We need a station for the end of our pallet line where one person can finish and check propulsion motors for electric aircraft. The motor arrives on a pallet, gets lifted, turned to any of its four sides, and tilted: upright, upside down, on either side, and at some angle in between. A motor weighs up to 150 kg. In its cradle it's up to 580 mm long and swings within a 350 mm radius. The cradles carry an ISO 9409-1-40-4-M6 pattern at each end. I want at least 250 mm of lift, with the middle of the motor reaching 1,150 mm or more. Rate the lift for 4 kN at 5 mm/s, because fixtures get heavier. Once set, turn and tilt must each hold against 250 N m from somebody on a long wrench.

Pallets travel 560 mm above the floor on two tracks at 465 mm centres. Include the first metre of line, and design the pallet too. At the other end a trolley docks and takes the pallet at the same height. We'll build the trolley to suit you. Everything, including whatever swings round, has to stay within 1.4 m across the line, and the whole lot under 230 kg, since we re-lay lines with a pallet truck. It's an indoor hall, 15 to 30 °C.

Power is a 230 V socket, 250 W. Controls to EN 60204-1, and nothing may sink or restart by itself when the power fails. We'd build 24 a year, and I'd like each one to cost us no more than €9,000 built. How it's made and who makes it is up to you.

The designer's answer:

**What 150 kg becomes by the time it is lifted**

The motor never travels alone. I estimate 45 kg for a pallet with two uprights, 23 kg for the platform under it and 16 kg for the moving part of the lift. With the motor that makes 234 kg, or 2.3 kN, so the 4 kN rating leaves room for heavier fixtures. The harder load is the wrench: 250 N m about the tilt axis runs down through the pallet, the platform and the lift into the floor.

**Under the load or beside it**

A mast beside the platform is easy to build. It must stand outside everything that turns, and the open tilt levers reach 580 mm from the centre. With half a 130 mm mast added, its axis is 645 mm away. Platform, pallet and motor weigh 2.1 kN, so its guides would carry 1.4 kN m all day. It would also block one side. One column under the middle carries hardly any moment while the load is centred, so I take that.

The price is height. With pallets at 560 mm, the platform lands at 513 mm, and everything below that must fold into the gap. A 405 mm outer tube and a 438 mm inner tube give 300 mm of stroke. At the top, the middles of the two rows of guide pads are only 49.5 mm apart. A wrench load of 250 N m then puts 250 / 0.0495 = 5 kN on a row. One lower pad is left out to let the motor pass, so in one direction a single pad takes all of it: 5,000 N / 834 mm² = 6 MPa. Acetal bears that at rest, but the friction would be high, so the lift should travel only with the load centred. A three-tube column would overlap more, but adds a tube, more pads and a second drive stage. I keep two tubes and give the outer one thick corners that reach to the pads' tracks.

**A lift that stays where it is**

A ball screw would need a smaller motor, but it runs back, so the load would hang on the gear or a brake alone. A Tr 20 x 4 screw climbs at 4 degrees, below its friction angle of about 7, so it locks itself. At 4 kN it needs 4,000 N x 9 mm x 0.203 = 7.3 N m. A 50:1 worm gear at an assumed 53 % efficiency brings that to 0.28 N m at the motor, and to 0.41 N m from rest at 36 %. A 150 W, 24 V motor gives 0.38 N m continuously and more for a moment. Its 3,750 rpm / 50 x 4 mm is 300 mm a minute, or 5 mm/s. Two taper roller bearings hold the screw, and a second nut follows the first unloaded.

**Turning and tilting by hand**

Motors on these axes would need cables across a turning joint, plus drives and guards. The €9,000 decides against them. The platform turns on a bolted crossed roller bearing. I expect about 25 N m to turn it, which is 50 N at grips 490 mm out. A 10 mm plunger at 210 mm radius enters one of four hardened bushes. It sees 250 / 0.21 = 1.2 kN, or 15 MPa in shear. The same torque crosses the column through seven or eight pads at 32 mm from the middle, about 1.1 kN each.

For tilt I weigh a worm gearbox with a handwheel against a notched disc. The gearbox never lets an unbalanced motor swing, but it is slow and costs more. I choose discs with eight notches, one on each trunnion. A lever's tooth bears at about 34 mm radius, so 250 N m gives 7.4 kN. The lever passes 7.4 x 166 / 140 = 8.8 kN sideways into a slotted fork, and a 10 mm dowel takes it at 112 MPa. The lever is cut from 450 HB wear steel; trunnions and discs are 42CrMo4. The right lever is sprung shut. The left one is a second bolt that a ball detent parks open, so one person can tilt.

Disc springs drag each trunnion with 7.5 N m. Together that holds a motor hung 15 / 1,470 = 10 mm off its balance. Beyond that, the operator must hold it before pulling the lever. Nobody can be sure of holding 150 kg, so on the right I give up the quicker, cheaper disc: that trunnion must get a self-locking worm gearbox with a handwheel, rated for 250 N m. Its price, mass and reach have to be worked out.

**Getting the pallet across**

The platform stays passive: 22 rollers, and no cable goes up to it. When it lands on its end strips, the rollers stand level with the line, and a ball unit on each corner block bridges the 48 mm between platform and conveyor. The operator pushes the pallet until two 08B chains take it. Their rollers run on plastic ribs, which I estimate asks 215 N x 32.5 mm = 7 N m of a 20 N m gear motor. The strips are fixed only at their middles, because plastic grows more than aluminium between 15 and 30 °C.

Clips guide the pallet sideways and a plunger locks it. A gravity pawl at each end stops it if that plunger is left open. Landing opens the pawl toward the line; only a docked trolley's tongue opens the other. The clips have no lip, so a hoisted pallet can be set down from above. Four separate lips hold the pallet's edges down. A rolling pallet passes 2 mm under them; for the hoist, each is turned aside by hand, and a spring washer keeps it where it is put.

**Controls within reach**

In front of the platform, the button post would have to clear the 580 mm circle, which puts the button faces about 753 mm out and uses nearly all of the 1.4 m. Beside the conveyor they come to 606 mm. The buttons sit between 0.9 and 1.1 m up. Two force-guided relays in series feed both drives and drop out on a stop or a mains failure; reset starts nothing. Sensors keep the lift down while a pallet overhangs the platform, and stop it sinking unless the platform stands in line with the track. The mains lead is tied under the front rail beside the conveyor, most other cables run in the slots of the frame, and those of the lift loop beside its motor.

**Making 24 a year**

This volume does not pay for casting tools. The frame is sawn from 45 mm aluminium profile and joined through its slots, which also keeps the mass down. Plates are milled or routed from aluminium; levers, hooks, lips and the steel floor plate start on the laser. The two column tubes and the conveyor rail have sections of their own. Their extrusion dies are the one large tooling cost I accept, since long hollow sections are poor milling work. Bearings, worm gear, screw, motors, chains and the control enclosure are bought.

The column is built on the bench around its finished drive, then bolted to the floor plate inside the frame. Dock end and conveyor are built aside and pushed home. Bearing, disc, platform, pallet and lips follow from above. For service, two plugged ports in the outer tube let a grease gun reach the gear and the screw with the column raised.

**Against the brief**

- 150 kg: met on the lift. Rollers and ball units are to be tested. If one pair stood proud, each would carry about 98 kg, too much for the smaller 60 kg types, so their level matters. Both are bought for a third more, 130 kg each, since the pallet's mass is a guess and the tilt gearbox adds to it. With 98 kg at 8 mm from the rail, an M6 stud would bend at 720 MPa; the M8 studs see 290 MPa. A 250 N m wrench adds 250 / 0.444 = 563 N on one side, so a proud roller would carry 155 kg, more than its 130. Before release I must choose stronger rollers or set a height tolerance that makes several share the load. The ball units have 22 mm balls.
- 4 kN at 5 mm/s: met by calculation; starting from rest at full load is to be tested.
- Lift: met, 300 mm. Motor's middle: met, 1,296 mm at the top.
- Cradle room: met, 650 mm between the trunnion faces and 412 mm down to the pallet. A 580 mm cradle takes an adapter 35 mm thick at each end.
- Positions: met, every 90 degrees of turn and every 45 of tilt. The platform must be up about 50 mm before it clears the corner blocks.
- 250 N m in turn: met. In tilt: open. The discs hold it, but the pallet only lies on rollers 222 mm from the middle. By weight alone it needs 250 / 0.222 = 1,130 N, so with less than about 70 kg on it, it would tip first. The lips prevent that, but only once they are turned back over the pallet after a hoist, which nothing checks. They still need return springs or an interlock. An empty pallet's 441 N leaves 250 - 441 x 0.222 = 152 N m, which the lips hold 470 mm from the far rollers with 152 / 0.47 = 323 N. One lip alone would bend at 80 MPa at most.
- Track height and centres: met, 560 and 465 mm. Cradle pattern: met on the trunnions; for 250 N m the adapter needs pins in all four holes, 250 / (4 x 0.02) = 3.1 kN each. The cradle's own pattern has one pin hole, where a 6 mm pin alone would see 12.5 kN, or 442 MPa. The adapters aren't in the model yet; that joint has to be worked out, and I have to ask you whether the cradles can get more pin holes.
- First metre of line and pallet: met. The open levers overhang the pallet by 135 mm, so the line must hold the next one 300 mm back.
- Trolley: guides, latch hooks and a grooved strip are ready for it; docking is to be tested.
- 15 to 30 °C: met for the chain strips, which grow 410 x 0.00011 x 15 = 0.7 mm at each end and have 2 mm to spare there, and for the guide pads, where an opposite pair grows 0.008 mm in 0.05 mm of play.
- Width: 1,186 mm with the levers open, met if the tilt gearbox stays within their 580 mm circle, which is to be checked. Mass: about 203 kg without that gearbox, an estimate to be weighed. Where a pallet truck can lift the station isn't shown: the feet of each leg pair leave only 260 mm between them, so places for the forks must be found.
- 230 V, 250 W: met by calculation, once the drive controller has its software. The lift takes 5.7 A x 24 V = 137 W at 4 kN, but left alone it could draw 12 A x 24 V = 288 W for a moment at starting. That software must therefore run one drive at a time and hold the lift to 180 W; with 12 W for the controls and a supply assumed 85 % efficient, that is 192 / 0.85 = 226 W at the socket. A start at 4 kN can still have its 5.7 A x 0.41 / 0.28 = 8.3 A, because a motor that barely turns needs only a part of the 24 V.
- Power failure: met, screw and worm lock and the relays stay off. EN 60204-1 as a whole is to be tested, and the drive controller's software is still to be written.
- One-person use: missed for motors hung more than 10 mm off their balance, until the right trunnion has its gearbox. The rest is to be tested.
- €9,000: not costed. Parts, dies, labour and the tilt gearbox have to be priced for 24 a year before release. Hand axes, sawn profile, a self-locking screw without a brake and bought drives serve it.

The model that follows doesn't have the tilt gearbox yet. I won't release the station for building until it is in.

design.py (build123d, millimetres) builds the pieces and their assembly, and ends with product, the parts list, where each made piece names the folder of its shop programs. Its other words: bodies: what moves as one, the first standing still; joins: how the copies of a body hold; joints: a tree, each at 0 in the pose drawn; after: joints that move first; holds_by: the pair that keeps a setting, or hand, or load; lifts_off: kept on by its weight, or free to be pulled out; stops: copies that meet at the end of a range; couples: gears, screws, belts and cables; followers: pushed along until they touch; springs: their two ends; cables: drawn only; order: each copy with the way it comes from, and how far; show: about six seconds of the product at work; comes_out: pulls right out; part_of: the larger machine; carries: the load of its use; yearly: how many are made in a year; spec: the ratings, loads, sizes and flows of such a product; turn: leaves its place by turning; drives: what moves each axis; tools: tool points with their payload; unit: two parts of one bought reducer or screw. Part 1 of 4:

FILE: design.py
"""Lift, turn and tilt assembly station at the end of a pallet conveyor."""

import math
from collections import defaultdict

from build123d import *


RIGHT, BACK, UP = Vector(1, 0, 0), Vector(0, 1, 0), Vector(0, 0, 1)
LEFT, FRONT, DOWN = -RIGHT, -BACK, -UP
SIDES = (-1, 1)
ON_BASE, UNDER_TOP = (Align.CENTER, Align.CENTER, Align.MIN), (Align.CENTER, Align.CENTER, Align.MAX)

# ---------------------------------------------------------------- sizes

# Metric screws: ISO 261 pitches, ISO 273 clearance holes, DIN 974 counterbores, ISO 10642 heads
PITCH = {3: 0.5, 4: 0.7, 5: 0.8, 6: 1, 8: 1.25, 10: 1.5, 12: 1.75, 16: 2}
CLEAR = {3: 3.4, 4: 4.5, 5: 5.5, 6: 6.6, 8: 9, 10: 10.5}
COUNTERBORE = {4: 8, 5: 10, 6: 11, 8: 14}
COUNTERSINK = 2.24  # times the thread
LEAD_IN = 0.4

# Profile system 45, slot 10
GRID, HALF = 45, 22.5
SLOT, LIP, CAVITY, CAVITY_WALL, SLOT_DEPTH = 10.2, 4.5, 20.2, 5.5, 12.5
CORE, CORE_THREAD, PROFILE_WALL, PROFILE_R, CAP_T = 6.8, 24, 2.2, 3, 3

# Legs and end bars
FOOT_D, FOOT_H, FOOT_BALL, FOOT_STUD, FOOT_NUT = 80, 17, 16, 105, (24, 8)  # ISO 4035 M16
LEG_XS, LEG_Y = (-455, 470, 1455), 170  # the last pair stands further down the line
LEG_Z, LEG_L, LEG_PLATE_T, LOW_Z = 81, 360, 16, 165
LEG_FACE, LEG_TOP = LEG_Y + HALF, LEG_Z + LEG_L
HEAD_T, LONG_HEAD_L = 12, 140
BAR_X, BAR_Z, TRACK_W = 432.5, LEG_TOP + HEAD_T, 510
TRACK_Y = TRACK_W / 2 - HALF
STRIP_T, STRIP_SCREWS = 15, (-240, 0, 240)
TONGUE_GROOVE = (20, 10)  # width, depth
LANDING_Z = BAR_Z + GRID + STRIP_T
BLOCK_X, BLOCK_H, BLOCK_SCREWS = BAR_X + GRID, 97, (20, 60)
BALL_UNIT_D, BALL_UNIT_DEEP, BALL_UNIT_H = 36, 20, 10
TRACK_Z = BAR_Z + BLOCK_H + BALL_UNIT_H
END_PLATE_T, END_PLATE_W, END_PLATE_H, END_LIP = 10, 60, 112, (5, 7)

# Long rails, cross members, floor plate
RAIL_Y, RAIL_Z, RAIL_START, LINE_END = 240, 352.5, -410, 1500
RAIL_L, LINE_RAIL_L = LEG_XS[1] - RAIL_START, LINE_END - LEG_XS[1]
CROSS_L, END_CROSS_X, CROSS_SUNK, POST_X = 2 * (RAIL_Y - HALF), RAIL_START + HALF, 15, 165
SPACER_T, SPACER_H, SPACER_SCREW = RAIL_Y - HALF - LEG_FACE, 100, 15
FLOOR_L, FLOOR_W, FLOOR_T, FLOOR_CHAMFER, ANCHORS = 400, 370, 20, 1.5, (366, 316)
POST_L = RAIL_Z - HALF - FLOOR_T
SHELVES = {"Short shelf": (-322, 174, 40), "Long shelf": (382, 276, 68)}  # middle, length, corner cut
SHELF_W, SHELF_T, SHELF_CUT, SHELF_SCREW, ARM_L = 175, 20, 90, 50, 150
TIE_XS = (701, 1060, 1360)

# Control stand: on the operator's side, outside the sweep of platform and workpiece, with its buttons 0.9 to 1.1 m up (EN 60204-1)
STAND_X, STAND_ARM_L, STAND_POST_L = 1130, 170, 1070
STAND_Y, LOW_STAND_ARM_L = -RAIL_Y - HALF - STAND_ARM_L - GRID, STAND_ARM_L + RAIL_Y - LEG_Y
STATION_Z, STATION_SCREWS, STATION_BOX, STOP_AT, BUTTONS_AT = 1000, 250, (230, 62, 50), 85, [38 - 32 * k for k in range(5)]

# Trolley dock
DOCK_X, DOCK_Z, DOCK_LEG_L = -555, 372.5, 315
DOCK_LEG_X, DOCK_END = DOCK_X - GRID, RAIL_START
BACKING_T, BACKING_L, GUIDE_T, GUIDE_L, GUIDE_NOSE, GUIDE_BEVEL, GUIDE_SUNK = 10, 195, 15, 200, 40, 12, 10
DOCK_SCREWS = [(x - DOCK_END, z) for x in (DOCK_X, LEG_XS[0] - HALF, LEG_XS[0] + HALF) for z in (-HALF, HALF)]
DOCK_TIE_L = LEG_XS[0] - DOCK_LEG_X - HALF
SHOULDER_D, SHOULDER_L, HOOK_T = 10, 10, 9.7  # ISO 7379; hooks and pawls are faced to swing freely on it
HOOK_Y, HOOK_PIVOT, HOOK_SWING, HOOK_STOP_R = 120, (-542, 440), 15, 46
HOOK_TIP, HOOK_CATCH, HOOK_TOP, HOOK_NECK, HOOK_BARB, HOOK_UNDERCUT = -128, -87, 20, 6, -12, 3
BRACKET_T, BRACKET_ENDS, BRACKET_H = 15, (-57, 12), 41
LATCH_BAR_X, LATCH_BAR_W, LATCH_BAR_H = -71, 28, 35
HANDLE_HOLES, HANDLE_H = 132, 52

# Column
STROKE, RAISED, OVERRUN = 300, 250, 3  # from the upper switch to the pads' stop
BASE_W, BASE_T, BASE_HOLES, BASE_WASHER = 200, 15, 175, (10.5, 20, 2)  # ISO 7089
COLUMN_Z = FLOOR_T + BASE_T
OUTER_W, OUTER_L, OUTER_PORT, TUBE_WALL = 130, 405, 58.5, 4
OUTER_CORNER, ARCH_DEEP = 105.5, 14  # the thick corners reach to the pads' tracks, and the motor's arch goes through one
INNER_W, INNER_L, INNER_BEVEL, INNER_CORNER, INNER_PORT = 116, 438, 104, 83, 46.5
COLLAR_T, COLLAR_GAP = 6, 0.4
TOP_W, TOP_T, TOP_HOLES, TOP_Z = 170, 15, 140, 725
INNER_Z = TOP_Z - INNER_L
PAD_W, PAD_T, PAD_X, PAD_LEAD_IN, PEG_D, PEG_PITCH, PEG_PRESS = 24, 2.45, 32, 0.6, 6, 28, 0.06
SHIM_T = 0.5  # as drawn; cut from 0.1 to 1 thick, and picked for 0.05 of play where the two tubes are tightest
PEG_L = SHIM_T + TUBE_WALL
UPPER_PAD, UPPER_PEGS_Z = (OVERRUN - 24, 34), 400  # ends, from the middle of the pegs
LOWER_PAD, LOWER_PEGS_Z = (-19, 19), 20

# Lift drive. 4 kN asks 7.3 N m of the spindle, and pushes the worm toward its tip with 290 N.
# The motor gives that with 0.28 N m (5.7 A) when the worm runs at 53 % efficiency, and with 0.41 N m (8.4 A) from rest at 36 %.
MODULE, TEETH, SPINDLE_Y, WORM_Y, WORM_Z, BACKLASH = 1, 50, -7, 24, 70, 0.04  # backlash on each of the two
SPINDLE_AT = Vector(0, SPINDLE_Y)
WHEEL_D, WORM_LEAD = MODULE * TEETH, math.pi * MODULE
WORM_D = 2 * (WORM_Y - SPINDLE_Y) - WHEEL_D
WORM_TIP, WORM_ROOT, WORM_NECK, WORM_HALF = WORM_D + 2 * MODULE, WORM_D - 2.5 * MODULE, 9, 8
WORM_JOURNAL, WORM_HUB, WORM_PIN_X, MOTOR_SHAFT = (-34, -27), (17, 33), 27, (8, 14)
THRUST_PLATE, THRUST_SCREWS = (42, 24, 4), 30
WHEEL_FACE, WHEEL_RIM, WHEEL_HUB, WHEEL_ENDS = 10, WHEEL_D + 3 * MODULE, 24, (58, 88)
SPINDLE_D, SPINDLE_LEAD, JOURNAL_D, SPINDLE_ENDS, KEY_W, KEY_L, KEYWAY = 20, 4, 15, (38, 473), 5, 20, 2.3
TAPER, CONE_W = (15, 35, 11.75), 11  # ISO 355, 30202
BEARING_SHIM = (25, 35, 0.5)  # DIN 988; as drawn, and picked for 0.05 of end play
BEARINGS = {"626": (6, 19, 6), "6004": (20, 42, 12)}  # ISO 15
HOUSING_X, HOUSING_Y, HOUSING_H, HOUSING_CORNER, WHEEL_ROOM = (-33, 35), (-40, 50), 69, 4, 56
HOUSING_SCREWS = [(side * x, y) for x, y in ((26, -33), (16, 41)) for side in SIDES]
COVER_T, COVER_SPIGOT = 10, 14
COVER_TOP = COLUMN_Z + HOUSING_H + COVER_T
MOTOR_D, MOTOR_L, MOTOR_FLANGE, MOTOR_PILOT, MOTOR_SCREWS = 58, 100, 5, 22, (28, 61)
NOTCH_Y, NOTCH_H, NOTCH_X = (-6, 53.6), 70, 28
GREASE_PORT, GREASE_PORT_ZS = 20, (WORM_Z, 200)  # with the column raised, a gun reaches the gear's nipple and the spindle through them
NUT_Z, NUT_D, NUT_L, NUT_FLANGE, SAFETY_NUT_L, SAFETY_GAP = 137 + RAISED, 30, 25, 10, 14, 3
SLEEVE_D, SLEEVE_L, SLEEVE_SCREWS, PUSH_WALL, WELD_CHAMFER = 50, 40, 20, 3, 1.5
PUSH_L = TOP_Z - NUT_Z - NUT_FLANGE - NUT_L

# Limit switches
MAST_Y, MAST_W, MAST_T, MAST_ENDS, MAST_SCREWS = 19.5, 30, 12, (COVER_TOP, 458), 20
PCB_T, LIMIT_BOARD_W, LIMIT_BOARD_ENDS, LIMIT_BOARD_SCREWS, LIMIT_PLUG_Z, STANDOFF = 1.6, 26, (120, 457), (148, 286, 424), 165, 3
SWITCH, SWITCH_OUT, SWITCH_TIP, SWITCH_TRIP, SWITCH_TRAVEL = (20, 6.4, 9), 3.9, 1.2, 1.2, 3.7
SWITCH_Y = MAST_Y + MAST_T + STANDOFF + PCB_T + SWITCH[2]
CAM_Z, CAM_W, CAM_L, CAM_T, CAM_FLAT, CAM_RAMP, CAM_SCREWS = 98, 32, 26, 7.5, 10, 4, 20
CAM_PRESS, CAM_SLOPE = CAM_T + TUBE_WALL - INNER_W / 2 + SWITCH_Y + SWITCH_OUT, 2 * CAM_RAMP / (CAM_L - CAM_FLAT)  # 2.5 in, which leaves 1.2 either way
CAM_REACH = CAM_FLAT / 2 + (CAM_PRESS - SWITCH_TRIP + SWITCH_TIP * (math.hypot(1, CAM_SLOPE) - 1)) / CAM_SLOPE  # from its middle to where a switch opens
CREEP = 3  # the lower switch only slows the lift, so far above the landing; the landing strips set the height
SWITCH_ZS = (round(INNER_Z + CAM_Z - RAISED + CREEP - CAM_REACH), round(INNER_Z + CAM_Z + STROKE - RAISED + CAM_REACH))

# Turntable
DISC_D, DISC_T, DISC_Z = 530, 15, TOP_Z + TOP_T
RING_OD, RING_ID, RING_T, RING_SCREWS = 520, 468, 6.8, 6  # the loaded platform turns clear of it, and only an overload rests on it
SLEW_ID, SLEW_OD, SLEW_H, SLEW_TRACK, SLEW_INNER, SLEW_OUTER, SLEW_SCREWS = 80, 165, 22, 124, 97, 148, 10
HUB_D, HUB_T, HUB_SPIGOT = 116, 5, 8
LOCK_R, LOCK_ANGLE, LOCK_BLOCK, LOCK_BOSS, LOCK_SCREWS = 210, 240, (48, 70, 4), 28, 48
LOCK_AT = Vector(LOCK_R, 0).rotate(Axis.Z, LOCK_ANGLE)
PLUNGER_THREAD, PLUNGER_PIN, PLUNGER_TRAVEL, PLUNGER_GAP = 26, 10, 8, 1
INDEX_BUSH = (10.3, 18.02)  # DIN 179, n6 in H7 with retaining compound

# Platform and carrier
PLATFORM_L, PLATFORM_W, PLATFORM_T, PLATFORM_CORNER, PLATFORM_Z = 904, 590, 12, 40, LANDING_Z + RAISED
PLATFORM_TOP, HUB_SUNK = PLATFORM_Z + PLATFORM_T, DISC_Z + SLEW_H + HUB_T - PLATFORM_Z
SIDE_RAIL_Y, SIDE_RAIL_W, SIDE_RAIL_H = 240, 20, 30
ROLLER_D, ROLLER_W, ROLLER_PITCH, ROLLERS = 30, 12, 87.5, 11
ROLLER_XS = [(k - ROLLERS // 2) * ROLLER_PITCH for k in range(ROLLERS)]
ROLLER_Z = TRACK_Z + RAISED - ROLLER_D / 2
SIDE_RAIL_SCREWS = [side * k * ROLLER_PITCH for side in SIDES for k in (0.5, 2.5, 4.5)]
CLIP_XS, CLIP_W, CLIP_T, CLIP_H = (-420, -142, 142, 420), 20, 12, 60
CLIP_NOSE, CLIP_BEVEL = 10, 27
CLIP_Y = SIDE_RAIL_Y + (SIDE_RAIL_W + CLIP_T) / 2
GRIP_X, GRIP_Y = 404, -280
WEAR_W, WEAR_T, WEAR_Y, WEAR_SCREWS = 30, 4, 227, (-400, -200, 0, 200, 400)
CARRIER_L, CARRIER_W, CARRIER_T, CARRIER_CORNER, CARRIER_Z = 890, 499, 20, (20, 10), TRACK_Z + RAISED + WEAR_T
LATCH_POST, LATCH_POST_SCREWS, LOCK_BUSH = (80, 20, 61), 56, (PLUNGER_PIN + 1, 15, 12)
CARRIER_LOCK = Vector(CLIP_XS[1], CLIP_Y - CLIP_T / 2 + PLUNGER_THREAD, CARRIER_Z + CARRIER_T / 2)  # in place of a rear clip

# Lips over the carrier's edges, 2 above it: they hold it down against the wrench, and turn aside for the hoist
LIPS = ("front left lip", "front right lip", "rear left lip", "rear right lip")
LIP_XS, LIP_Y, LIP_POST, LIP_POST_SCREWS = (-280, 280), CARRIER_LOCK.Y - LATCH_POST[1] / 2, (40, 20, 61), 24
CARRIER_LIP, LIP_TAIL, LIP_WASHER = (36, 20, 8), 10, (10.5, 21, 2)

# Stop pawls, one at each end of the platform, under the carrier: x outward from the pivot, y up
PAWL_X, PAWL_Y, PAWL_UP, PAWL_SWING = 378, 190, 15, 15
PAWL_NOSE, PAWL_TAIL, PAWL_FOOT = (-50, 33), (64, 6), (36, 1 - PAWL_UP - PLATFORM_T - TONGUE_GROOVE[1])
PAWL_SLOT, PAWL_SLOT_W, PAWL_BLOCK, PAWL_BLOCK_SCREWS, PAWL_BLOCK_SUNK = (24, 69), 14, (50, 16, 28), 34, 8
PAWL_CHANNEL, PAWL_PLAY = (20, 11), 21  # a pawl rises wherever the gap sensors let the carrier stand

# Uprights: x outward from the inner face, z up from the carrier
UPRIGHT_X, UPRIGHT_Z = 342, CARRIER_Z + CARRIER_T
SHOE_L, SHOE_W, SHOE_T, SHOE_SCREWS, SHOE_Y = 92, 270, 12, (12, 80), 118
SHOE_SLOT = (12, 10.04)  # length, width
PLATE_T, PLATE_W, PLATE_H, PLATE_SHOULDER, PLATE_CROWN, PLATE_FEET = 20, 200, 454, 404, 66, 50
RIB_T, RIB_H, RIB_FOOT, RIB_TOP, RIB_SCREWS, RIB_SHOE_X = 15, 390, 72, 53, (40, 180, 340), 60
RIB_Y = (PLATE_W - RIB_T) / 2
TILT_Z, CRADLE_BUSH_AT, CRADLE_BUSH = 412, (62, 350), (16, 40)
TRUNNION_FLANGE, TRUNNION_SPIGOT = (68, 8), (50, 7)
TRUNNION_HOLES, TRUNNION_RECESS, TRUNNION_PIN = 40, (25, 6), (6, 8)  # ISO 9409-1-40-4-M6, with a pin hole every 90 degrees
TILT_BUSH, FRICTION_WASHER = (40, 44), (40.4, 56, 2)  # ISO 3547
DRAG_SPRING = (20.4, 40, 1, 1.8)  # DIN 2093 C 40, 2.3 high when free: its 760 N on the washers drags each trunnion with 7.5 N m
INDEX_D, INDEX_T = 75, 14
INDEX_ROOT, NOTCHES, NOTCH_LEAD_IN, SQUARE_AF, SQUARE_D = 24, 8, 1.5, 25, 34
INDEX_END = PLATE_T + FRICTION_WASHER[2] + INDEX_T
WASHER_D, WASHER_T = 36, 4
PIVOT_X, PIVOT_Z, AXLE_D, LEVER_T, LEVER_PLAY, LEVER_SWING = 61, 212, 12, 11.6, 0.2, 6
LEVER_W, LEVER_KNEE, LEVER_LEAN, LEVER_ARM = 14, 140, 22, 230
LEVER_PAD, LEVER_TOOTH, LEVER_TAIL, DETENT = (-17, 11, 100), (-38, 158, 170), 170, (5, 123)
SPRING_WIRE, SPRING_D, SPRING_COILS, SPRING_FREE = 2, 19, 7, 50  # 66 N with the lever shut, 116 N open: 30 N at the grip
SPRING_SEAT, SPRING_NUB, SPRING_POCKET = (-20, -100), (6, 8), (20, 15)
SPRING_L = PIVOT_X + SPRING_SEAT[0] - PLATE_T + SPRING_POCKET[1]
FORK_L, FORK_W, FORK_H, FORK_Z, FORK_SCREWS, FORK_DOWEL = 58, 64, 35, 317, 40, (10, 24)
FORK_FLOOR = PIVOT_X + LEVER_PAD[0] - PLATE_T
BALL_D, BALL_STROKE, DETENT_D = 6, 2, 4

# Conveyor
CONVEYOR_X = BLOCK_X + HALF
CONVEYOR_L, CONVEYOR_H, CHANNEL_W, CHANNEL_DEEP, CHANNEL_FLOOR, CONVEYOR_BASE, SIDE_SLOT_DEPTH = LINE_END - CONVEYOR_X, 100, 19, 10, 5, 11, 11
CHAIN_PITCH, CHAIN_ROLLER, CHAIN_H, CHAIN_RUN, SPROCKET_TEETH = 12.7, 8.51, 11.81, 72, 16  # ISO 606, 08B-1
SPROCKET_R = CHAIN_PITCH / 2 / math.sin(math.pi / SPROCKET_TEETH)
AXLE_Z, IDLER_X = 521.5, 540
DRIVE_X, SPROCKET_ROOM = IDLER_X + CHAIN_RUN * CHAIN_PITCH, 88
CHAIN_STRIP_L, CHAIN_STRIP_T, CHAIN_RIB, CHAIN_STRIP_SCREWS = 820, 4, (7.2, 6.7), (-20, 0, 20)
CONVEYOR_TIES, TIE_PLATE, TIE_PLATE_HOLES = (752, 1248), (34, 80, 6), 45
GUIDE_CLIPS, GUIDE_CLIP, SIDE_GUIDE, SIDE_GUIDE_Z = (556, 908, 1260), (24, 10, 65), (5, 12), 561
MOUNT_L, MOUNT_H, MOUNT_SCREWS, BEARING_PLATE_T, MOTOR_MOUNT_T, GEAR_MOTOR_SCREWS = 90, 60, 68, 15, 35, 44
GEAR_MOTOR_L, GEARBOX_L = 190, 72
CHEEK_SCREW = (512, 544)  # x and z
SHAFT_D, SHAFT_MIDDLE, SHAFT_ENDS, SHAFT_SCREW_YS = 20, 25, (-244, 278), (263, 272)
HOLDER_X, HOLDER, HOLDER_SCREWS, HOLDER_TOP, HOLDER_BORE = 617, (54, 30, 54), 30, 34, 24

# Sensors, by the middle of each one's face
SENSOR_L, SENSOR_GAP, SENSOR_THREAD, SENSOR_POST, SENSOR_ASIDE = 45, 2, 18, (44, 40, 18), 19
SENSOR_UP, SENSOR_OUT = LANDING_Z - SENSOR_GAP - BAR_Z - HALF, HALF + SENSOR_POST[2] / 2  # from the middle of the profile that carries the post
GAP_SENSORS = [Vector(side * (BAR_X + SENSOR_OUT), -125, LANDING_Z - SENSOR_GAP) for side in SIDES]
LANDING_SENSOR = Vector(BAR_X - SENSOR_OUT, 215, LANDING_Z - SENSOR_GAP)
CARRIER_SENSOR = Vector(HOLDER_X, TRACK_Y - HALF - HOLDER[1] / 2, TRACK_Z + WEAR_T - SENSOR_GAP)
SQUARE_SENSOR, REFLECTOR = Vector(0, RAIL_Y + SENSOR_OUT, RAIL_Z + SENSOR_UP), (5, 30, 0.5)  # it sees a reflector within half a degree of turn
DISTRIBUTOR_X, DISTRIBUTOR, DISTRIBUTOR_SCREWS, DISTRIBUTOR_PORTS, DISTRIBUTOR_PLUG = 280, (112, 30, 18), 132, [18 * k - 45 for k in range(6)], (11, 24)

# Controller: x along the cross member, y up, z away from it
BOX_Y, BOX_Z, BOX_L, BOX_H, BOX_D, BOX_WALL, LID_D = 65, 300, 190, 118, 70, 3, 14
BOX_PLATE, BOX_PLATE_EARS = (236, 130, 4), 214
SEAL_GROOVE, LID_SEAL = (1.5, 2), (1, 2.5)  # width, depth
FLOOR_RING, FLOOR_RING_SEAT = (3, 1.5), (6.5, 1.2)  # an O-ring, squeezed by a fifth, seals each screw through the floor
BOX_SCREWS, GLAND_XS, GLAND_Z = (176, 104), [24 * k for k in range(-3, 4)], 58
SUPPLY, SUPPLY_AT, SUPPLY_SCREWS, SUPPLY_PITCH, BOX_EARTH = (127, 76, 35), (12, 7), (116, 64), 9.5, (85, -38, 10)
RELAY_BOARD, BOARD_AT, RELAY_BOARD_SCREWS, BOARD_POST = (138, 94), (-12, 7), (128, 86), 40
TERMINALS = {"lift motor": -72, "gear motor": -45, "limit switches": -26, "buttons": 0, "sensors": 31}  # along x
TERMINAL_Y, SUPPLY_TERMINAL = -26, (50, 21)

# Cables
MAINS_D, MOTOR_CABLE_D, CONTROL_D, SIGNAL_D, WIRE_D, EARTH_D = 6.5, 6, 5, 4, 2.8, 3.6  # the glands grip 3.5 to 7
MAINS_Z, SLOT_Z, PLUG_AT = RAIL_Z - HALF - MAINS_D / 2 - 0.2, RAIL_Z - HALF + LIP + 3.2, (1400, -330, 19.75)
LIMIT_CABLE = (-1, 98)  # y and z where the limit switches' cable leaves the column


# ---------------------------------------------------------------- features that many pieces share

def at(origin, z_dir=UP, x_dir=None):
    """A place, given by where a piece's origin, z and x go."""
    return Plane(Vector(origin), x_dir=x_dir or (RIGHT if abs(Vector(z_dir).X) < 0.9 else BACK), z_dir=z_dir).location


def grid(length, width, z, centre=(0, 0)):
    return [(centre[0] + a * length / 2, centre[1] + b * width / 2, z) for a in SIDES for b in SIDES]


def circle_of(radius, count, z, start=0):
    return [Vector(radius, 0, z).rotate(Axis.Z, start + k * 360 / count) for k in range(count)]


def hole(mouths, into, d, depth, sink=0, fit=False, pitch=0, blind=False):
    """Round holes. sink: across the 90 degree mouth; fit: H7; pitch: tapped, and if blind drilled three pitches deeper."""
    with Locations(*[at(mouth, -into) for mouth in mouths]):
        Cylinder(d / 2, depth, align=UNDER_TOP, mode=Mode.SUBTRACT)
        if blind:
            Cylinder(round(d - pitch + 0.01, 1) / 2, depth + 3 * pitch, align=UNDER_TOP, mode=Mode.SUBTRACT)
        if sink:
            Cone(d / 2, sink / 2, (sink - d) / 2, align=UNDER_TOP, mode=Mode.SUBTRACT)


def tapped(mouths, into, size, depth, blind=True, pitch=None):
    hole(mouths, into, size, depth, pitch=pitch or PITCH[size], blind=blind)


def seat(mouths, into, d, depth):
    hole(mouths, into, d, depth, sink=d + 2 * LEAD_IN, fit=True)


def counterbored(mouths, into, size, depth, head):
    hole(mouths, into, CLEAR[size], depth)
    hole(mouths, into, COUNTERBORE[size], head)


def countersunk(mouths, into, size, depth):
    hole(mouths, into, CLEAR[size], depth, sink=COUNTERSINK * size)


def half_section(outline):
    """The face that a round piece is revolved from: (radius, z) corners."""
    with BuildSketch(Plane.XZ) as section:
        Polygon(*outline, align=None)
    return section.sketch


def octagon(width, diagonal, radius=0):
    """A square with its corners cut along x + y = diagonal."""
    with BuildSketch() as shape:
        Rectangle(width, width)
        chamfer(shape.vertices(), width - diagonal)
        if radius:
            fillet(shape.vertices(), radius)
    return shape.sketch


def t_slot(depth):
    """Slot 10 in a face at y = 0, cut toward -y."""
    side = [(SLOT / 2, 0), (SLOT / 2, -LIP), (CAVITY / 2, -LIP), (CAVITY / 2, -LIP - CAVITY_WALL), (CAVITY / 2 - depth + LIP + CAVITY_WALL, -depth)]
    with BuildSketch() as slot:
        Polygon(*[(-x, y) for x, y in side], *side[::-1], align=None)
    return slot.sketch


def profile_section(cells):
    """Profile 45 x 45 (one cell) or 90 x 45 (two)."""
    cores, end = [(k - (cells - 1) / 2) * GRID for k in range(cells)], cells * HALF
    void = HALF - CAVITY / 2 - 2 * PROFILE_WALL
    with BuildSketch() as section:
        RectangleRounded(cells * GRID, GRID, PROFILE_R)
        with Locations(*[Location((x, side * HALF), 90 - 90 * side) for x in cores for side in SIDES], *[Location((side * end, 0), -90 * side) for side in SIDES]):
            add(t_slot(SLOT_DEPTH), mode=Mode.SUBTRACT)
        with GridLocations(2 * (end - PROFILE_WALL) - void, 2 * (HALF - PROFILE_WALL) - void, 2, 2):
            Rectangle(void, void, mode=Mode.SUBTRACT)
        if cells == 2:
            Rectangle(GRID - CAVITY - 2 * PROFILE_WALL, GRID - 2 * PROFILE_WALL, mode=Mode.SUBTRACT)
        with Locations(*[(x, 0) for x in cores]):
            Circle(CORE / 2, mode=Mode.SUBTRACT)
    return section.sketch


def tapped_cores(cells, length, ends=(0, 1)):
    for end in ends:
        tapped([((k - (cells - 1) / 2) * GRID, 0, end * length) for k in range(cells)], DOWN if end else UP, 8, CORE_THREAD, blind=False)


def key_holes(spots):
    """Holes across a profile, at (x, z), through which a key reaches a connector screw."""
    hole([(x, HALF, z) for x, z in spots], FRONT, CORE, GRID)


# ---------------------------------------------------------------- frame

def make_leg():
    with BuildPart() as leg:
        extrude(profile_section(2), LEG_L)
        tapped_cores(2, LEG_L)
        key_holes([(HALF, LOW_Z - LEG_Z)])
        hole([(GRID, 0, LOW_Z - LEG_Z)], LEFT, CORE, 2 * GRID)
    return leg.part


def make_dock_leg():
    with BuildPart() as leg:
        extrude(profile_section(2), DOCK_LEG_L)
        tapped_cores(2, DOCK_LEG_L, ends=(0,))
        key_holes([(HALF, LOW_Z - LEG_Z)])
        hole([(x, HALF, DOCK_Z - HALF - LEG_Z) for x in (-HALF, HALF)], FRONT, CLEAR[8], GRID)
    return leg.part


def make_dock_beam():
    with BuildPart() as beam:
        extrude(profile_section(2), 2 * LEG_FACE)
        tapped_cores(2, 2 * LEG_FACE)
    return beam.part


def make_post():
    with BuildPart() as post:
        extrude(profile_section(2), POST_L)
        tapped_cores(2, POST_L)
    return post.part


def make_low_cross_member():
    length = 2 * (LEG_Y - HALF)
    with BuildPart() as member:
        extrude(profile_section(1), length)
        tapped_cores(1, length)
        key_holes([(0, length / 2 + HALF)])
    return member.part


def make_dock_tie():
    with BuildPart() as tie:
        extrude(profile_section(1), DOCK_TIE_L)
        tapped_cores(1, DOCK_TIE_L)
    return tie.part


def make_low_rail():
    length = LEG_XS[2] - LEG_XS[1] - 2 * GRID
    with BuildPart() as rail:
        extrude(profile_section(1), length)
        tapped_cores(1, length)
        key_holes([(0, STAND_X - LEG_XS[1] - GRID)])  # for the control stand's low arm
    return rail.part


def make_end_bar():
    with BuildPart() as bar:
        extrude(profile_section(1), TRACK_W - 2 * CAP_T)
    return bar.part


def make_front_rail():
    with BuildPart() as rail:
        extrude(profile_section(1), RAIL_L)
        key_holes([(0, x - RAIL_START) for x in (END_CROSS_X, -POST_X, POST_X)])
    return rail.part


def make_rear_rail():
    with BuildPart() as rail:
        extrude(profile_section(1), RAIL_L)
        key_holes([(0, x - RAIL_START) for x in (END_CROSS_X, -POST_X, POST_X, *(shelf[0] for shelf in SHELVES.values()))])
    return rail.part


def make_line_rail():
    with BuildPart() as rail:
        extrude(profile_section(1), LINE_RAIL_L)
        key_holes([(0, STAND_X - LEG_XS[1])])  # the control stand fits on either side
    return rail.part


def make_stand_arm():
    with BuildPart() as arm:
        extrude(profile_section(1), STAND_ARM_L)
        tapped_cores(1, STAND_ARM_L)
    return arm.part


def make_low_stand_arm():
    with BuildPart() as arm:
        extrude(profile_section(1), LOW_STAND_ARM_L)
        tapped_cores(1, LOW_STAND_ARM_L)
    return arm.part


def make_stand_post():
    with BuildPart() as post:
        extrude(profile_section(2), STAND_POST_L)
        tapped_cores(2, STAND_POST_L, ends=(0,))
        hole([(GRID, 0, z - LEG_Z) for z in (LOW_Z, RAIL_Z)], LEFT, CORE, 2 * GRID)
    return post.part


def make_cross_member():
    with BuildPart() as member:
        extrude(profile_section(1), CROSS_L)
        tapped_cores(1, CROSS_L)
        key_holes([(0, CROSS_L / 2 + y) for y in (-HALF, HALF)])
    return member.part


def make_end_cross_member():
    with BuildPart() as member:
        extrude(profile_section(1), CROSS_L)
        tapped_cores(1, CROSS_L)
        counterbored([(0, HALF, CROSS_L / 2 + side * LEG_Y) for side in SIDES], FRONT, 8, GRID, CROSS_SUNK)
    return member.part


def make_shelf_arm():
    with BuildPart() as arm:
        extrude(profile_section(1), ARM_L)
        tapped_cores(1, ARM_L, ends=(0,))
    return arm.part


def make_leg_plate():
    with BuildPart() as plate:
        with BuildSketch():
            RectangleRounded(2 * GRID, GRID, PROFILE_R)
        extrude(amount=LEG_PLATE_T)
        counterbored([(x, 0, LEG_PLATE_T) for x in (-HALF, HALF)], DOWN, 8, LEG_PLATE_T, 8.5)
        tapped([(0, 0, LEG_PLATE_T)], DOWN, 16, LEG_PLATE_T, blind=False)
    return plate.part


def make_head_plate():
    """Its origin lies over the leg's middle, and y points outward, away from the track's middle."""
    with BuildPart() as plate:
        with Locations((-GRID, -HALF)):
            Box(2 * GRID, TRACK_Y - LEG_Y + GRID, HEAD_T, align=Align.MIN)
        counterbored([(x, 0, HEAD_T) for x in (-HALF, HALF)], DOWN, 8, HEAD_T, 8.2)
        hole([(x, TRACK_Y - LEG_Y, HEAD_T) for x in (-HALF, HALF)], DOWN, CLEAR[8], HEAD_T)
    return plate.part


def long_head_plate(side):
    """It joins a leg to the end bar, the corner block and the conveyor."""
    start = BAR_X - HALF - LEG_XS[1]
    with BuildPart() as plate:
        with Locations((start + LONG_HEAD_L / 2, side * (TRACK_Y - LEG_Y) / 2)):
            Box(LONG_HEAD_L, TRACK_Y - LEG_Y + GRID, HEAD_T, align=ON_BASE)
        counterbored([(x, 0, HEAD_T) for x in (-HALF, HALF)], DOWN, 8, HEAD_T, 8.2)
        hole([(start + HALF + k * GRID, side * (TRACK_Y - LEG_Y), HEAD_T) for k in range(3)], DOWN, CLEAR[8], HEAD_T)
    return plate.part


def make_front_head_plate():
    return long_head_plate(-1)


def make_rear_head_plate():
    return long_head_plate(1)


def make_landing_strip():
    with BuildPart() as strip:
        Box(TRACK_W, GRID, STRIP_T, align=ON_BASE)
        countersunk([(x, 0, STRIP_T) for x in STRIP_SCREWS], DOWN, 8, STRIP_T)
    return strip.part


def tongue_groove():
    with BuildSketch(Plane.XY.offset(STRIP_T)) as groove:
        with Locations((-PAWL_Y, 0)):
            Rectangle(TONGUE_GROOVE[0], GRID + 20)
    return groove.sketch


def make_dock_strip():
    """The pawl's foot hangs in its groove"""
    with BuildPart() as strip:
        add(make_landing_strip())
        extrude(tongue_groove(), -TONGUE_GROOVE[1], mode=Mode.SUBTRACT)
    return strip.part


def make_corner_block():
    with BuildPart() as block:
        Box(GRID, GRID, BLOCK_H, align=ON_BASE)
        seat([(0, 0, BLOCK_H)], DOWN, BALL_UNIT_D, BALL_UNIT_DEEP + 1)
        tapped([(0, 0, 0)], UP, 8, 16)
        tapped([(HALF, 0, z) for z in BLOCK_SCREWS], LEFT, 6, 12)
    return block.part


def make_end_plate():
    with BuildPart() as plate:
        with Locations((0, END_PLATE_H / 2)):
            Box(END_PLATE_W, END_PLATE_H, END_PLATE_T, align=ON_BASE)
        with Locations((0, END_PLATE_H - END_LIP[1] / 2, END_PLATE_T)):
            Box(END_PLATE_W, END_LIP[1], END_LIP[0], align=ON_BASE)
        counterbored([(0, HEAD_T + y, END_PLATE_T) for y in BLOCK_SCREWS], DOWN, 6, END_PLATE_T, 4)
    return plate.part


def make_rail_spacer():
    """Its top face lies on the leg, and y runs up from its lower edge."""
    with BuildPart() as spacer:
        with Locations((0, SPACER_H / 2)):
            Box(2 * GRID, SPACER_H, SPACER_T, align=ON_BASE)
        counterbored([(x, SPACER_H - HALF, SPACER_T) for x in (-HALF, HALF)], DOWN, 8, SPACER_T, 10)
        counterbored([(x, SPACER_SCREW, 0) for x in (-HALF, HALF)], UP, 8, SPACER_T, 10)
    return spacer.part


def make_floor_plate():
    with BuildPart() as plate:
        with BuildSketch():
            RectangleRounded(FLOOR_L, FLOOR_W, 3)
        extrude(amount=FLOOR_T)
        chamfer(plate.edges().group_by(Axis.Z)[-1], FLOOR_CHAMFER)
        hole(grid(*ANCHORS, FLOOR_T), DOWN, 13, FLOOR_T)
        tapped(grid(BASE_HOLES, BASE_HOLES, FLOOR_T), DOWN, 10, FLOOR_T, blind=False)
        countersunk(grid(2 * POST_X, GRID, 0), UP, 8, FLOOR_T)
    return plate.part


def shelf(name):
    _, length, cut = SHELVES[name]
    side = [(length / 2, 0), (length / 2, SHELF_W - SHELF_CUT), (length / 2 - cut, SHELF_W)]
    with BuildPart() as board:
        with BuildSketch() as outline:
            Polygon(*side, *[(-x, y) for x, y in side[::-1]], align=None)
            fillet(outline.vertices(), 4)
        extrude(amount=SHELF_T)
        countersunk([(0, SHELF_SCREW, SHELF_T)], DOWN, 8, SHELF_T)
    return board.part


def make_short_shelf():
    return shelf("Short shelf")


def make_long_shelf():
    return shelf("Long shelf")


# ---------------------------------------------------------------- trolley dock

def make_dock_backing():
    with BuildPart() as plate:
        with Locations((-BACKING_L / 2, 0)):
            Box(BACKING_L, 2 * GRID, BACKING_T, align=ON_BASE)
        hole([(x, y, BACKING_T) for x, y in DOCK_SCREWS], DOWN, CLEAR[8], BACKING_T)
    return plate.part


def make_dock_guide():
    with BuildPart() as guide:
        with BuildSketch() as outline:
            with Locations((-GUIDE_L / 2, 0)):
                Rectangle(GUIDE_L, 2 * GRID)
            fillet(outline.vertices().group_by(Axis.X)[0], 8)
        extrude(amount=GUIDE_T)
        with Locations(Location((GUIDE_NOSE - GUIDE_L, 0, GUIDE_T), (0, -GUIDE_BEVEL, 0))):
            Box(4 * GUIDE_NOSE, 4 * GRID, GUIDE_T, align=ON_BASE, mode=Mode.SUBTRACT)
        counterbored([(x, y, GUIDE_T) for x, y in DOCK_SCREWS], DOWN, 8, GUIDE_T, GUIDE_SUNK)
    return guide.part


def make_latch_hook():
    """It swings about its origin. The stop screw stands in its curved slot. The barb is undercut, so a pull draws it shut."""
    with BuildPart() as hook:
        with BuildSketch() as outline:
            Polygon((12, HOOK_TOP), (HOOK_TIP + 4, HOOK_TOP), (HOOK_TIP, HOOK_TOP - 6), (HOOK_CATCH, HOOK_BARB), (HOOK_CATCH + HOOK_UNDERCUT, HOOK_BARB + 1),
                    (HOOK_CATCH, HOOK_NECK), (-HOOK_STOP_R - 13, HOOK_NECK), (-HOOK_STOP_R - 13, -21), (2, -21), (12, -10), align=None)
            fillet(outline.vertices(), 1.5)
            with BuildLine(mode=Mode.PRIVATE) as path:
                CenterArc((0, 0), HOOK_STOP_R, 180.25, HOOK_SWING - 0.5)
            SlotArc(path.edges()[0], 6.5, mode=Mode.SUBTRACT)
        extrude(amount=HOOK_T)
        hole([(0, 0, HOOK_T)], DOWN, SHOULDER_D + 0.1, HOOK_T, fit=True)
        tapped([(LATCH_BAR_X + x, HOOK_TOP, HOOK_T / 2) for x in (-7, 7)], FRONT, 5, 8)
    return hook.part


def make_latch_bracket():
    """Its origin lies on the hook's pivot, in the middle of its thickness."""
    foot = DOCK_Z + GRID - HOOK_PIVOT[1]
    with BuildPart() as bracket:
        with Locations((BRACKET_ENDS[0], foot, -BRACKET_T / 2)):
            Box(BRACKET_ENDS[1] - BRACKET_ENDS[0], BRACKET_H, BRACKET_T, align=Align.MIN)
        tapped([(0, 0, BRACKET_T / 2)], DOWN, 8, BRACKET_T, blind=False)
        tapped([(-HOOK_STOP_R, 0, BRACKET_T / 2)], DOWN, 6, BRACKET_T, blind=False)
        hole([(DOCK_X - HOOK_PIVOT[0], foot + BRACKET_H, 0)], FRONT, CLEAR[8], BRACKET_H)
    return bracket.part


def make_latch_bar():
    with BuildPart() as bar:
        Box(2 * HOOK_Y + SHOULDER_L + 6, LATCH_BAR_W, LATCH_BAR_H, align=ON_BASE)
        counterbored(grid(2 * HOOK_Y, 14, LATCH_BAR_H), DOWN, 5, LATCH_BAR_H, 12)
        tapped([(side * HANDLE_HOLES / 2, 0, LATCH_BAR_H) for side in SIDES], DOWN, 8, 14)
    return bar.part


# ---------------------------------------------------------------- column

def pad_places(width, z):
    """Two guide pads on each face of a tube: the middle of each one's pegs on that face, and the way outward."""
    return [(way * (width / 2) + UP.cross(way) * x + UP * z, way) for way in (FRONT, LEFT, BACK, RIGHT) for x in (-PAD_X, PAD_X)]


def lower_pad_places(width, z):
    """The motor passes where the last one would be."""
    return pad_places(width, z)[:-1]


def peg_holes(pads):
    for spot, way in pads:
        hole([spot + UP * (side * PEG_PITCH / 2) for side in SIDES], -way, PEG_D, 3 * TUBE_WALL, fit=True)


def outer_tube_section():
    with BuildSketch() as section:
        RectangleRounded(OUTER_W, OUTER_W, TUBE_WALL)
        add(octagon(OUTER_W - 2 * TUBE_WALL, OUTER_CORNER), mode=Mode.SUBTRACT)
        with GridLocations(2 * OUTER_PORT, 2 * OUTER_PORT, 2, 2):
            Circle((5 - PITCH[5]) / 2, mode=Mode.SUBTRACT)
    return section.sketch


def inner_tube_section():
    with BuildSketch() as section:
        add(octagon(INNER_W, INNER_BEVEL, 3))
        add(octagon(INNER_W - 2 * TUBE_WALL, INNER_CORNER), mode=Mode.SUBTRACT)
        with GridLocations(2 * INNER_PORT, 2 * INNER_PORT, 2, 2):
            Circle(CORE / 2, mode=Mode.SUBTRACT)
    return section.sketch


def outer_notch():
    """The arch over the motor, in y and z."""
    with BuildSketch() as notch:
        with Locations((WORM_Y, 0)):
            SlotCenterToCenter(2 * (WORM_Z - COLUMN_Z), MOTOR_D + 1, rotation=90)
    return notch.sketch


def inner_notch():
    """The room for the motor when the column is down, in y and z."""
    with BuildSketch() as notch:
        with Locations((sum(NOTCH_Y) / 2, 0)):
            RectangleRounded(NOTCH_Y[1] - NOTCH_Y[0], 2 * NOTCH_H, 7)
    return notch.sketch


def make_outer_tube():
    with BuildPart() as tube:
        extrude(outer_tube_section(), OUTER_L)
        extrude(Plane.YZ.offset(OUTER_W / 2) * outer_notch(), -ARCH_DEEP, mode=Mode.SUBTRACT)
        hole([(OUTER_W / 2, LIMIT_CABLE[0], LIMIT_CABLE[1] - COLUMN_Z)], LEFT, 7, TUBE_WALL)
        hole([(-OUTER_W / 2, SPINDLE_Y, z - COLUMN_Z) for z in GREASE_PORT_ZS], RIGHT, GREASE_PORT, TUBE_WALL)
        peg_holes(pad_places(OUTER_W, UPPER_PEGS_Z - COLUMN_Z))
        tapped(grid(2 * OUTER_PORT, 2 * OUTER_PORT, 0), UP, 5, 18, blind=False)
        tapped(grid(2 * OUTER_PORT, 2 * OUTER_PORT, OUTER_L), DOWN, 5, 13, blind=False)
    return tube.part


def make_inner_tube():
    with BuildPart() as tube:
        extrude(inner_tube_section(), INNER_L)
        extrude(Plane.YZ.offset(INNER_W / 2) * inner_notch(), NOTCH_X - INNER_W / 2, mode=Mode.SUBTRACT)
        peg_holes(lower_pad_places(INNER_W, LOWER_PEGS_Z))
        countersunk([(side * CAM_SCREWS / 2, INNER_W / 2, CAM_Z) for side in SIDES], FRONT, 3, TUBE_WALL)
        tapped(grid(2 * INNER_PORT, 2 * INNER_PORT, INNER_L), DOWN, 8, CORE_THREAD, blind=False)
    return tube.part


def pad_outline(ends):
    with BuildSketch() as outline:
        with Locations((sum(ends) / 2, 0)):
            RectangleRounded(ends[1] - ends[0], PAD_W, 3)
    return outline.sketch


def guide_pad(ends):
    """Its pegs are pressed into the tube's wall, and its face is greased."""
    with BuildPart() as pad:
        extrude(pad_outline(ends), -PAD_T)
        chamfer(pad.edges().group_by(Axis.Z)[0], PAD_LEAD_IN)
        with GridLocations(PEG_PITCH, 0, 2, 1):
            Cylinder((PEG_D + PEG_PRESS) / 2, PEG_L, align=ON_BASE)
        chamfer(pad.edges().group_by(Axis.Z)[-1], LEAD_IN)
    return pad.part


def pad_shim(ends):
    with BuildPart() as shim:
        extrude(pad_outline(ends), SHIM_T)
        with GridLocations(PEG_PITCH, 0, 2, 1):
            Hole(PEG_D / 2 + 0.15)
    return shim.part


def make_upper_pad():
    return guide_pad(UPPER_PAD)


def make_lower_pad():
    return guide_pad(LOWER_PAD)


def make_upper_shim():
    return pad_shim(UPPER_PAD)


def make_lower_shim():
    return pad_shim(LOWER_PAD)


def make_collar():
    with BuildPart() as collar:
        with BuildSketch():
            RectangleRounded(OUTER_W, OUTER_W, TUBE_WALL)
            add(octagon(INNER_W + 2 * COLLAR_GAP, INNER_BEVEL + 1.5 * COLLAR_GAP, 3.5), mode=Mode.SUBTRACT)
        extrude(amount=COLLAR_T)
        countersunk(grid(2 * OUTER_PORT, 2 * OUTER_PORT, COLLAR_T), DOWN, 5, COLLAR_T)
    return collar.part


def make_foot_plate():
    with BuildPart() as plate:
        with BuildSketch():
            RectangleRounded(BASE_W, BASE_W, 8)
        extrude(amount=BASE_T)
        hole(grid(BASE_HOLES, BASE_HOLES, BASE_T), DOWN, CLEAR[10], BASE_T)
        countersunk(grid(2 * OUTER_PORT, 2 * OUTER_PORT, 0), UP, 5, BASE_T)
        countersunk([(x, y, 0) for x, y in HOUSING_SCREWS], UP, 6, BASE_T)
    return plate.part


def sleeve_screws(z):
    return [SPINDLE_AT + spot for spot in circle_of(SLEEVE_SCREWS, 4, z, 45)]


def make_top_plate():
    with BuildPart() as plate:
        with BuildSketch():
            RectangleRounded(TOP_W, TOP_W, 8)
        extrude(amount=TOP_T)
        with Locations((0, 0, TOP_T)):
            Cylinder(SLEW_TRACK / 2 + 4, 1, align=UNDER_TOP, mode=Mode.SUBTRACT)  # clears the bearing's inner ring
        hole(grid(TOP_HOLES, TOP_HOLES, 0), UP, CLEAR[10], TOP_T)
        hole(grid(TOP_HOLES, TOP_HOLES, 0), UP, 25, 7)
        counterbored(grid(2 * INNER_PORT, 2 * INNER_PORT, TOP_T), DOWN, 8, TOP_T, 9)
        counterbored(sleeve_screws(TOP_T), DOWN, 5, TOP_T, 7)
        tapped(circle_of(SLEW_OUTER / 2, SLEW_SCREWS, TOP_T), DOWN, 5, TOP_T, blind=False)
    return plate.part


# ---------------------------------------------------------------- lift drive

def housing_outline():
    with BuildSketch() as outline:
        with Locations((sum(HOUSING_X) / 2, sum(HOUSING_Y) / 2)):
            Rectangle(HOUSING_X[1] - HOUSING_X[0], HOUSING_Y[1] - HOUSING_Y[0])
        chamfer(outline.vertices(), HOUSING_CORNER)
    return outline.sketch


def motor_screws(x, z):
    return [(x, y, height) for y, height, _ in grid(*MOTOR_SCREWS, 0, (WORM_Y, z))]


def thrust_screws(x, z):
    return [(x, WORM_Y, z + side * THRUST_SCREWS / 2) for side in SIDES]


def make_thrust_plate():
    """It bears on the outer ring of the worm's bearing."""
    with BuildPart() as plate:
        with BuildSketch():
            RectangleRounded(*THRUST_PLATE[:2], 6)
            Circle(7, mode=Mode.SUBTRACT)
        extrude(amount=THRUST_PLATE[2])
        hole([(side * THRUST_SCREWS / 2, 0, THRUST_PLATE[2]) for side in SIDES], DOWN, CLEAR[4], THRUST_PLATE[2])
    return plate.part


def make_gear_housing():
    axis, floor = WORM_Z - COLUMN_Z, WHEEL_ENDS[0] - COLUMN_Z
    with BuildPart() as housing:
        extrude(housing_outline(), HOUSING_H)
        seat([(0, SPINDLE_Y, HOUSING_H)], DOWN, WHEEL_ROOM, HOUSING_H - floor)
        seat([(0, SPINDLE_Y, floor)], DOWN, TAPER[1], TAPER[2])
        hole([SPINDLE_AT], UP, 28, floor - TAPER[2])
        hole([(HOUSING_X[1], WORM_Y, axis)], LEFT, 15, HOUSING_X[1] - HOUSING_X[0])
        seat([(HOUSING_X[1], WORM_Y, axis)], LEFT, MOTOR_PILOT, 3)
        seat([(HOUSING_X[0], WORM_Y, axis)], RIGHT, *BEARINGS["626"][1:])
        tapped(thrust_screws(HOUSING_X[0], axis), RIGHT, 4, 9.5)
        tapped([(x, y, HOUSING_H) for x, y in HOUSING_SCREWS], DOWN, 5, 10)
        tapped([(x, y, 0) for x, y in HOUSING_SCREWS], UP, 6, 12)
        tapped(motor_screws(HOUSING_X[1], axis), LEFT, 4, 8.2)
        tapped([(HOUSING_X[0], SPINDLE_Y, axis)], RIGHT, 6, 5.5, blind=False)  # for the grease nipple
    return housing.part


def mast_screws(z):
    return [(side * MAST_SCREWS / 2, MAST_Y + MAST_T / 2, z) for side in SIDES]

def make_gear_cover():
    """It lies spigot up here, and is turned over about y. It holds the upper taper bearing, and the switch mast stands on it."""
    top, floor = COVER_T + COVER_SPIGOT, COVER_TOP - WHEEL_ENDS[1] - TAPER[2] - BEARING_SHIM[2]
    with BuildPart() as cover:
        extrude(housing_outline().mirror(Plane.YZ), COVER_T, dir=UP)
        with Locations((0, SPINDLE_Y, COVER_T)):
            Cylinder(WHEEL_ROOM / 2 - 0.02, COVER_SPIGOT, align=ON_BASE)
        hole([(0, SPINDLE_Y, top)], DOWN, SPINDLE_D + 4, top)
        seat([(0, SPINDLE_Y, top)], DOWN, TAPER[1], top - floor)
        hole([(-x, y, COVER_T) for x, y in HOUSING_SCREWS], DOWN, CLEAR[5], COVER_T)
        counterbored(mast_screws(COVER_T), DOWN, 5, COVER_T, 5.4)
    return cover.part


SLEEVE_OUTLINE = [(NUT_D / 2, WELD_CHAMFER), (NUT_D / 2 + WELD_CHAMFER, 0), (SLEEVE_D / 2 - 1, 0), (SLEEVE_D / 2, 1), (SLEEVE_D / 2, SLEEVE_L - 1), (SLEEVE_D / 2 - 1, SLEEVE_L),
                  (NUT_D / 2 + WELD_CHAMFER, SLEEVE_L), (NUT_D / 2, SLEEVE_L - WELD_CHAMFER)]


def make_push_sleeve():
    with BuildPart() as sleeve:
        revolve(half_section(SLEEVE_OUTLINE), Axis.Z)
        tapped(circle_of(SLEEVE_SCREWS, 4, 0, 45), UP, 5, 13)
    return sleeve.part


def make_push_tube():
    with BuildPart() as tube:
        with BuildSketch():
            Circle(NUT_D / 2)
            Circle(NUT_D / 2 - PUSH_WALL, mode=Mode.SUBTRACT)
        extrude(amount=PUSH_L)
    return tube.part


def make_switch_mast():
    """x runs up from the floor."""
    with BuildPart() as mast:
        with Locations((sum(MAST_ENDS) / 2, 0)):
            Box(MAST_ENDS[1] - MAST_ENDS[0], MAST_W, MAST_T, align=ON_BASE)
        tapped([(MAST_ENDS[0], side * MAST_SCREWS / 2, MAST_T / 2) for side in SIDES], RIGHT, 5, 14)
        tapped([(x, 0, MAST_T) for x in LIMIT_BOARD_SCREWS], DOWN, 3, MAST_T, blind=False)
    return mast.part


def make_limit_board():
    """x runs up from the floor."""
    with BuildPart() as board:
        with Locations((sum(LIMIT_BOARD_ENDS) / 2, 0)):
            Box(LIMIT_BOARD_ENDS[1] - LIMIT_BOARD_ENDS[0], LIMIT_BOARD_W, PCB_T, align=ON_BASE)
        hole([(x, 0, PCB_T) for x in LIMIT_BOARD_SCREWS], DOWN, 3.2, PCB_T)
    return board.part


def make_switch_cam():
    side = [(CAM_L / 2, 0), (CAM_L / 2, CAM_T - CAM_RAMP), (CAM_FLAT / 2, CAM_T)]
    with BuildPart() as cam:
        with BuildSketch():
            Polygon(*side, *[(-x, y) for x, y in side[::-1]], align=None)
        extrude(amount=CAM_W / 2, both=True)
        tapped([(0, 0, z * CAM_SCREWS / 2) for z in SIDES], BACK, 3, CAM_T, blind=False)
    return cam.part


# ---------------------------------------------------------------- turntable and platform

def ring_screws(z):
    return circle_of((RING_OD + RING_ID) / 4, RING_SCREWS, z)


def make_disc():
    with BuildPart() as disc:
        with BuildSketch():
            Circle(DISC_D / 2)
            Circle(SLEW_OD / 2 + 0.05, mode=Mode.SUBTRACT)
        extrude(amount=DISC_T)
        tapped(grid(TOP_HOLES, TOP_HOLES, DISC_T), DOWN, 10, DISC_T, blind=False)
        tapped(ring_screws(DISC_T), DOWN, 5, DISC_T, blind=False)
        hole([LOCK_AT + UP * DISC_T], DOWN, LOCK_BOSS, DISC_T)
        tapped([LOCK_AT + (0, side * LOCK_SCREWS / 2, DISC_T) for side in SIDES], DOWN, 6, DISC_T, blind=False)
    return disc.part


def make_support_ring():
    with BuildPart() as ring:
        with BuildSketch():
            Circle(RING_OD / 2)
            Circle(RING_ID / 2, mode=Mode.SUBTRACT)
        extrude(amount=RING_T)
        countersunk(ring_screws(RING_T), DOWN, 5, RING_T)
    return ring.part


def make_lock_block():
    """Its boss reaches through the disc to just under the platform. The plunger's hexagon stands free under it, for a spanner."""
    top = PLATFORM_Z - PLUNGER_GAP - DISC_Z
    with BuildPart() as block:
        with BuildSketch():
            RectangleRounded(*LOCK_BLOCK[:2], 3)
        extrude(amount=-LOCK_BLOCK[2])
        Cylinder(LOCK_BOSS / 2 - 0.05, top, align=ON_BASE)
        tapped([(0, 0, top)], DOWN, 16, PLUNGER_THREAD, blind=False, pitch=1.5)
        countersunk([(0, side * LOCK_SCREWS / 2, -LOCK_BLOCK[2]) for side in SIDES], UP, 6, LOCK_BLOCK[2])
    return block.part


HUB_OUTLINE = [(30, -HUB_SPIGOT), (SLEW_ID / 2 - 0.52, -HUB_SPIGOT), (SLEW_ID / 2 - 0.02, 0.5 - HUB_SPIGOT), (SLEW_ID / 2 - 0.02, 0), (HUB_D / 2 - 0.06, 0),
               (HUB_D / 2 - 0.06, HUB_T - 0.5), (HUB_D / 2 - 0.56, HUB_T), (30, HUB_T)]


def make_hub():
    with BuildPart() as hub:
        revolve(half_section(HUB_OUTLINE), Axis.Z)
        hole(circle_of(SLEW_INNER / 2, SLEW_SCREWS, HUB_T), DOWN, CLEAR[5], HUB_T)
    return hub.part


def latch_post_screws(z):
    return [(CARRIER_LOCK.X + side * LATCH_POST_SCREWS / 2, CARRIER_LOCK.Y - LATCH_POST[1] / 2, z) for side in SIDES]


def clip_feet(z):
    return [(x, side * CLIP_Y, z) for side in SIDES for x in CLIP_XS if (x, side) != (CARRIER_LOCK.X, 1)]


def lip_spots(z):
    """In the order of their names."""
    return [Vector(x, side * LIP_Y, z) for side in SIDES for x in LIP_XS]


def lip_feet(z):
    return [spot + RIGHT * (k * LIP_POST_SCREWS / 2) for spot in lip_spots(z) for k in SIDES]


def pawl_block_at(side, z):
    """The two lie across the platform's middle from each other, so it works either way round."""
    return Vector(side * PAWL_X, side * (PAWL_Y + (SHOULDER_L + PAWL_BLOCK[1]) / 2), z)


def pawl_block_screws(side, z):
    return [pawl_block_at(side, z) + RIGHT * (k * PAWL_BLOCK_SCREWS / 2) for k in SIDES]


def make_platform_plate():
    with BuildPart() as plate:
        with BuildSketch() as outline:
            Rectangle(PLATFORM_L, PLATFORM_W)
            chamfer(outline.vertices(), PLATFORM_CORNER)
        extrude(amount=PLATFORM_T)
        with BuildSketch():  # hand windows, which also save weight
            with GridLocations(680, 0, 2, 1):
                RectangleRounded(110, 340, 20)
        extrude(amount=PLATFORM_T, mode=Mode.SUBTRACT)
        with BuildSketch():  # for the pawls' feet
            with Locations(*[(side * (PAWL_X + sum(PAWL_SLOT) / 2), side * PAWL_Y) for side in SIDES]):
                RectangleRounded(PAWL_SLOT[1] - PAWL_SLOT[0], PAWL_SLOT_W, 4.5)
        extrude(amount=PLATFORM_T, mode=Mode.SUBTRACT)
        Cylinder(HUB_D / 2, HUB_SUNK, align=ON_BASE, mode=Mode.SUBTRACT)
        hole(circle_of(SLEW_INNER / 2, SLEW_SCREWS, 0), UP, CLEAR[5], PLATFORM_T)
        seat(circle_of(LOCK_R, 4, 0, LOCK_ANGLE), UP, 18, PLATFORM_T)
        tapped([(x, side * SIDE_RAIL_Y, 0) for x in SIDE_RAIL_SCREWS for side in SIDES], UP, 6, PLATFORM_T, blind=False)
        countersunk(clip_feet(0) + lip_feet(0), UP, 6, PLATFORM_T)
        countersunk(latch_post_screws(0), UP, 8, PLATFORM_T)
        tapped([spot for side in SIDES for spot in pawl_block_screws(side, 0)], UP, 6, PLATFORM_T, blind=False)
        tapped([(side * GRIP_X, GRIP_Y, 0) for side in SIDES], UP, 8, PLATFORM_T, blind=False)
    return plate.part


def make_side_rail():
    with BuildPart() as rail:
        Box(PLATFORM_L, SIDE_RAIL_W, SIDE_RAIL_H, align=ON_BASE)
        hole([(x, 0, SIDE_RAIL_H) for x in SIDE_RAIL_SCREWS], DOWN, CLEAR[6], SIDE_RAIL_H)
        tapped([(x, SIDE_RAIL_W / 2, ROLLER_Z - PLATFORM_TOP) for x in ROLLER_XS], FRONT, 8, 13)
    return rail.part
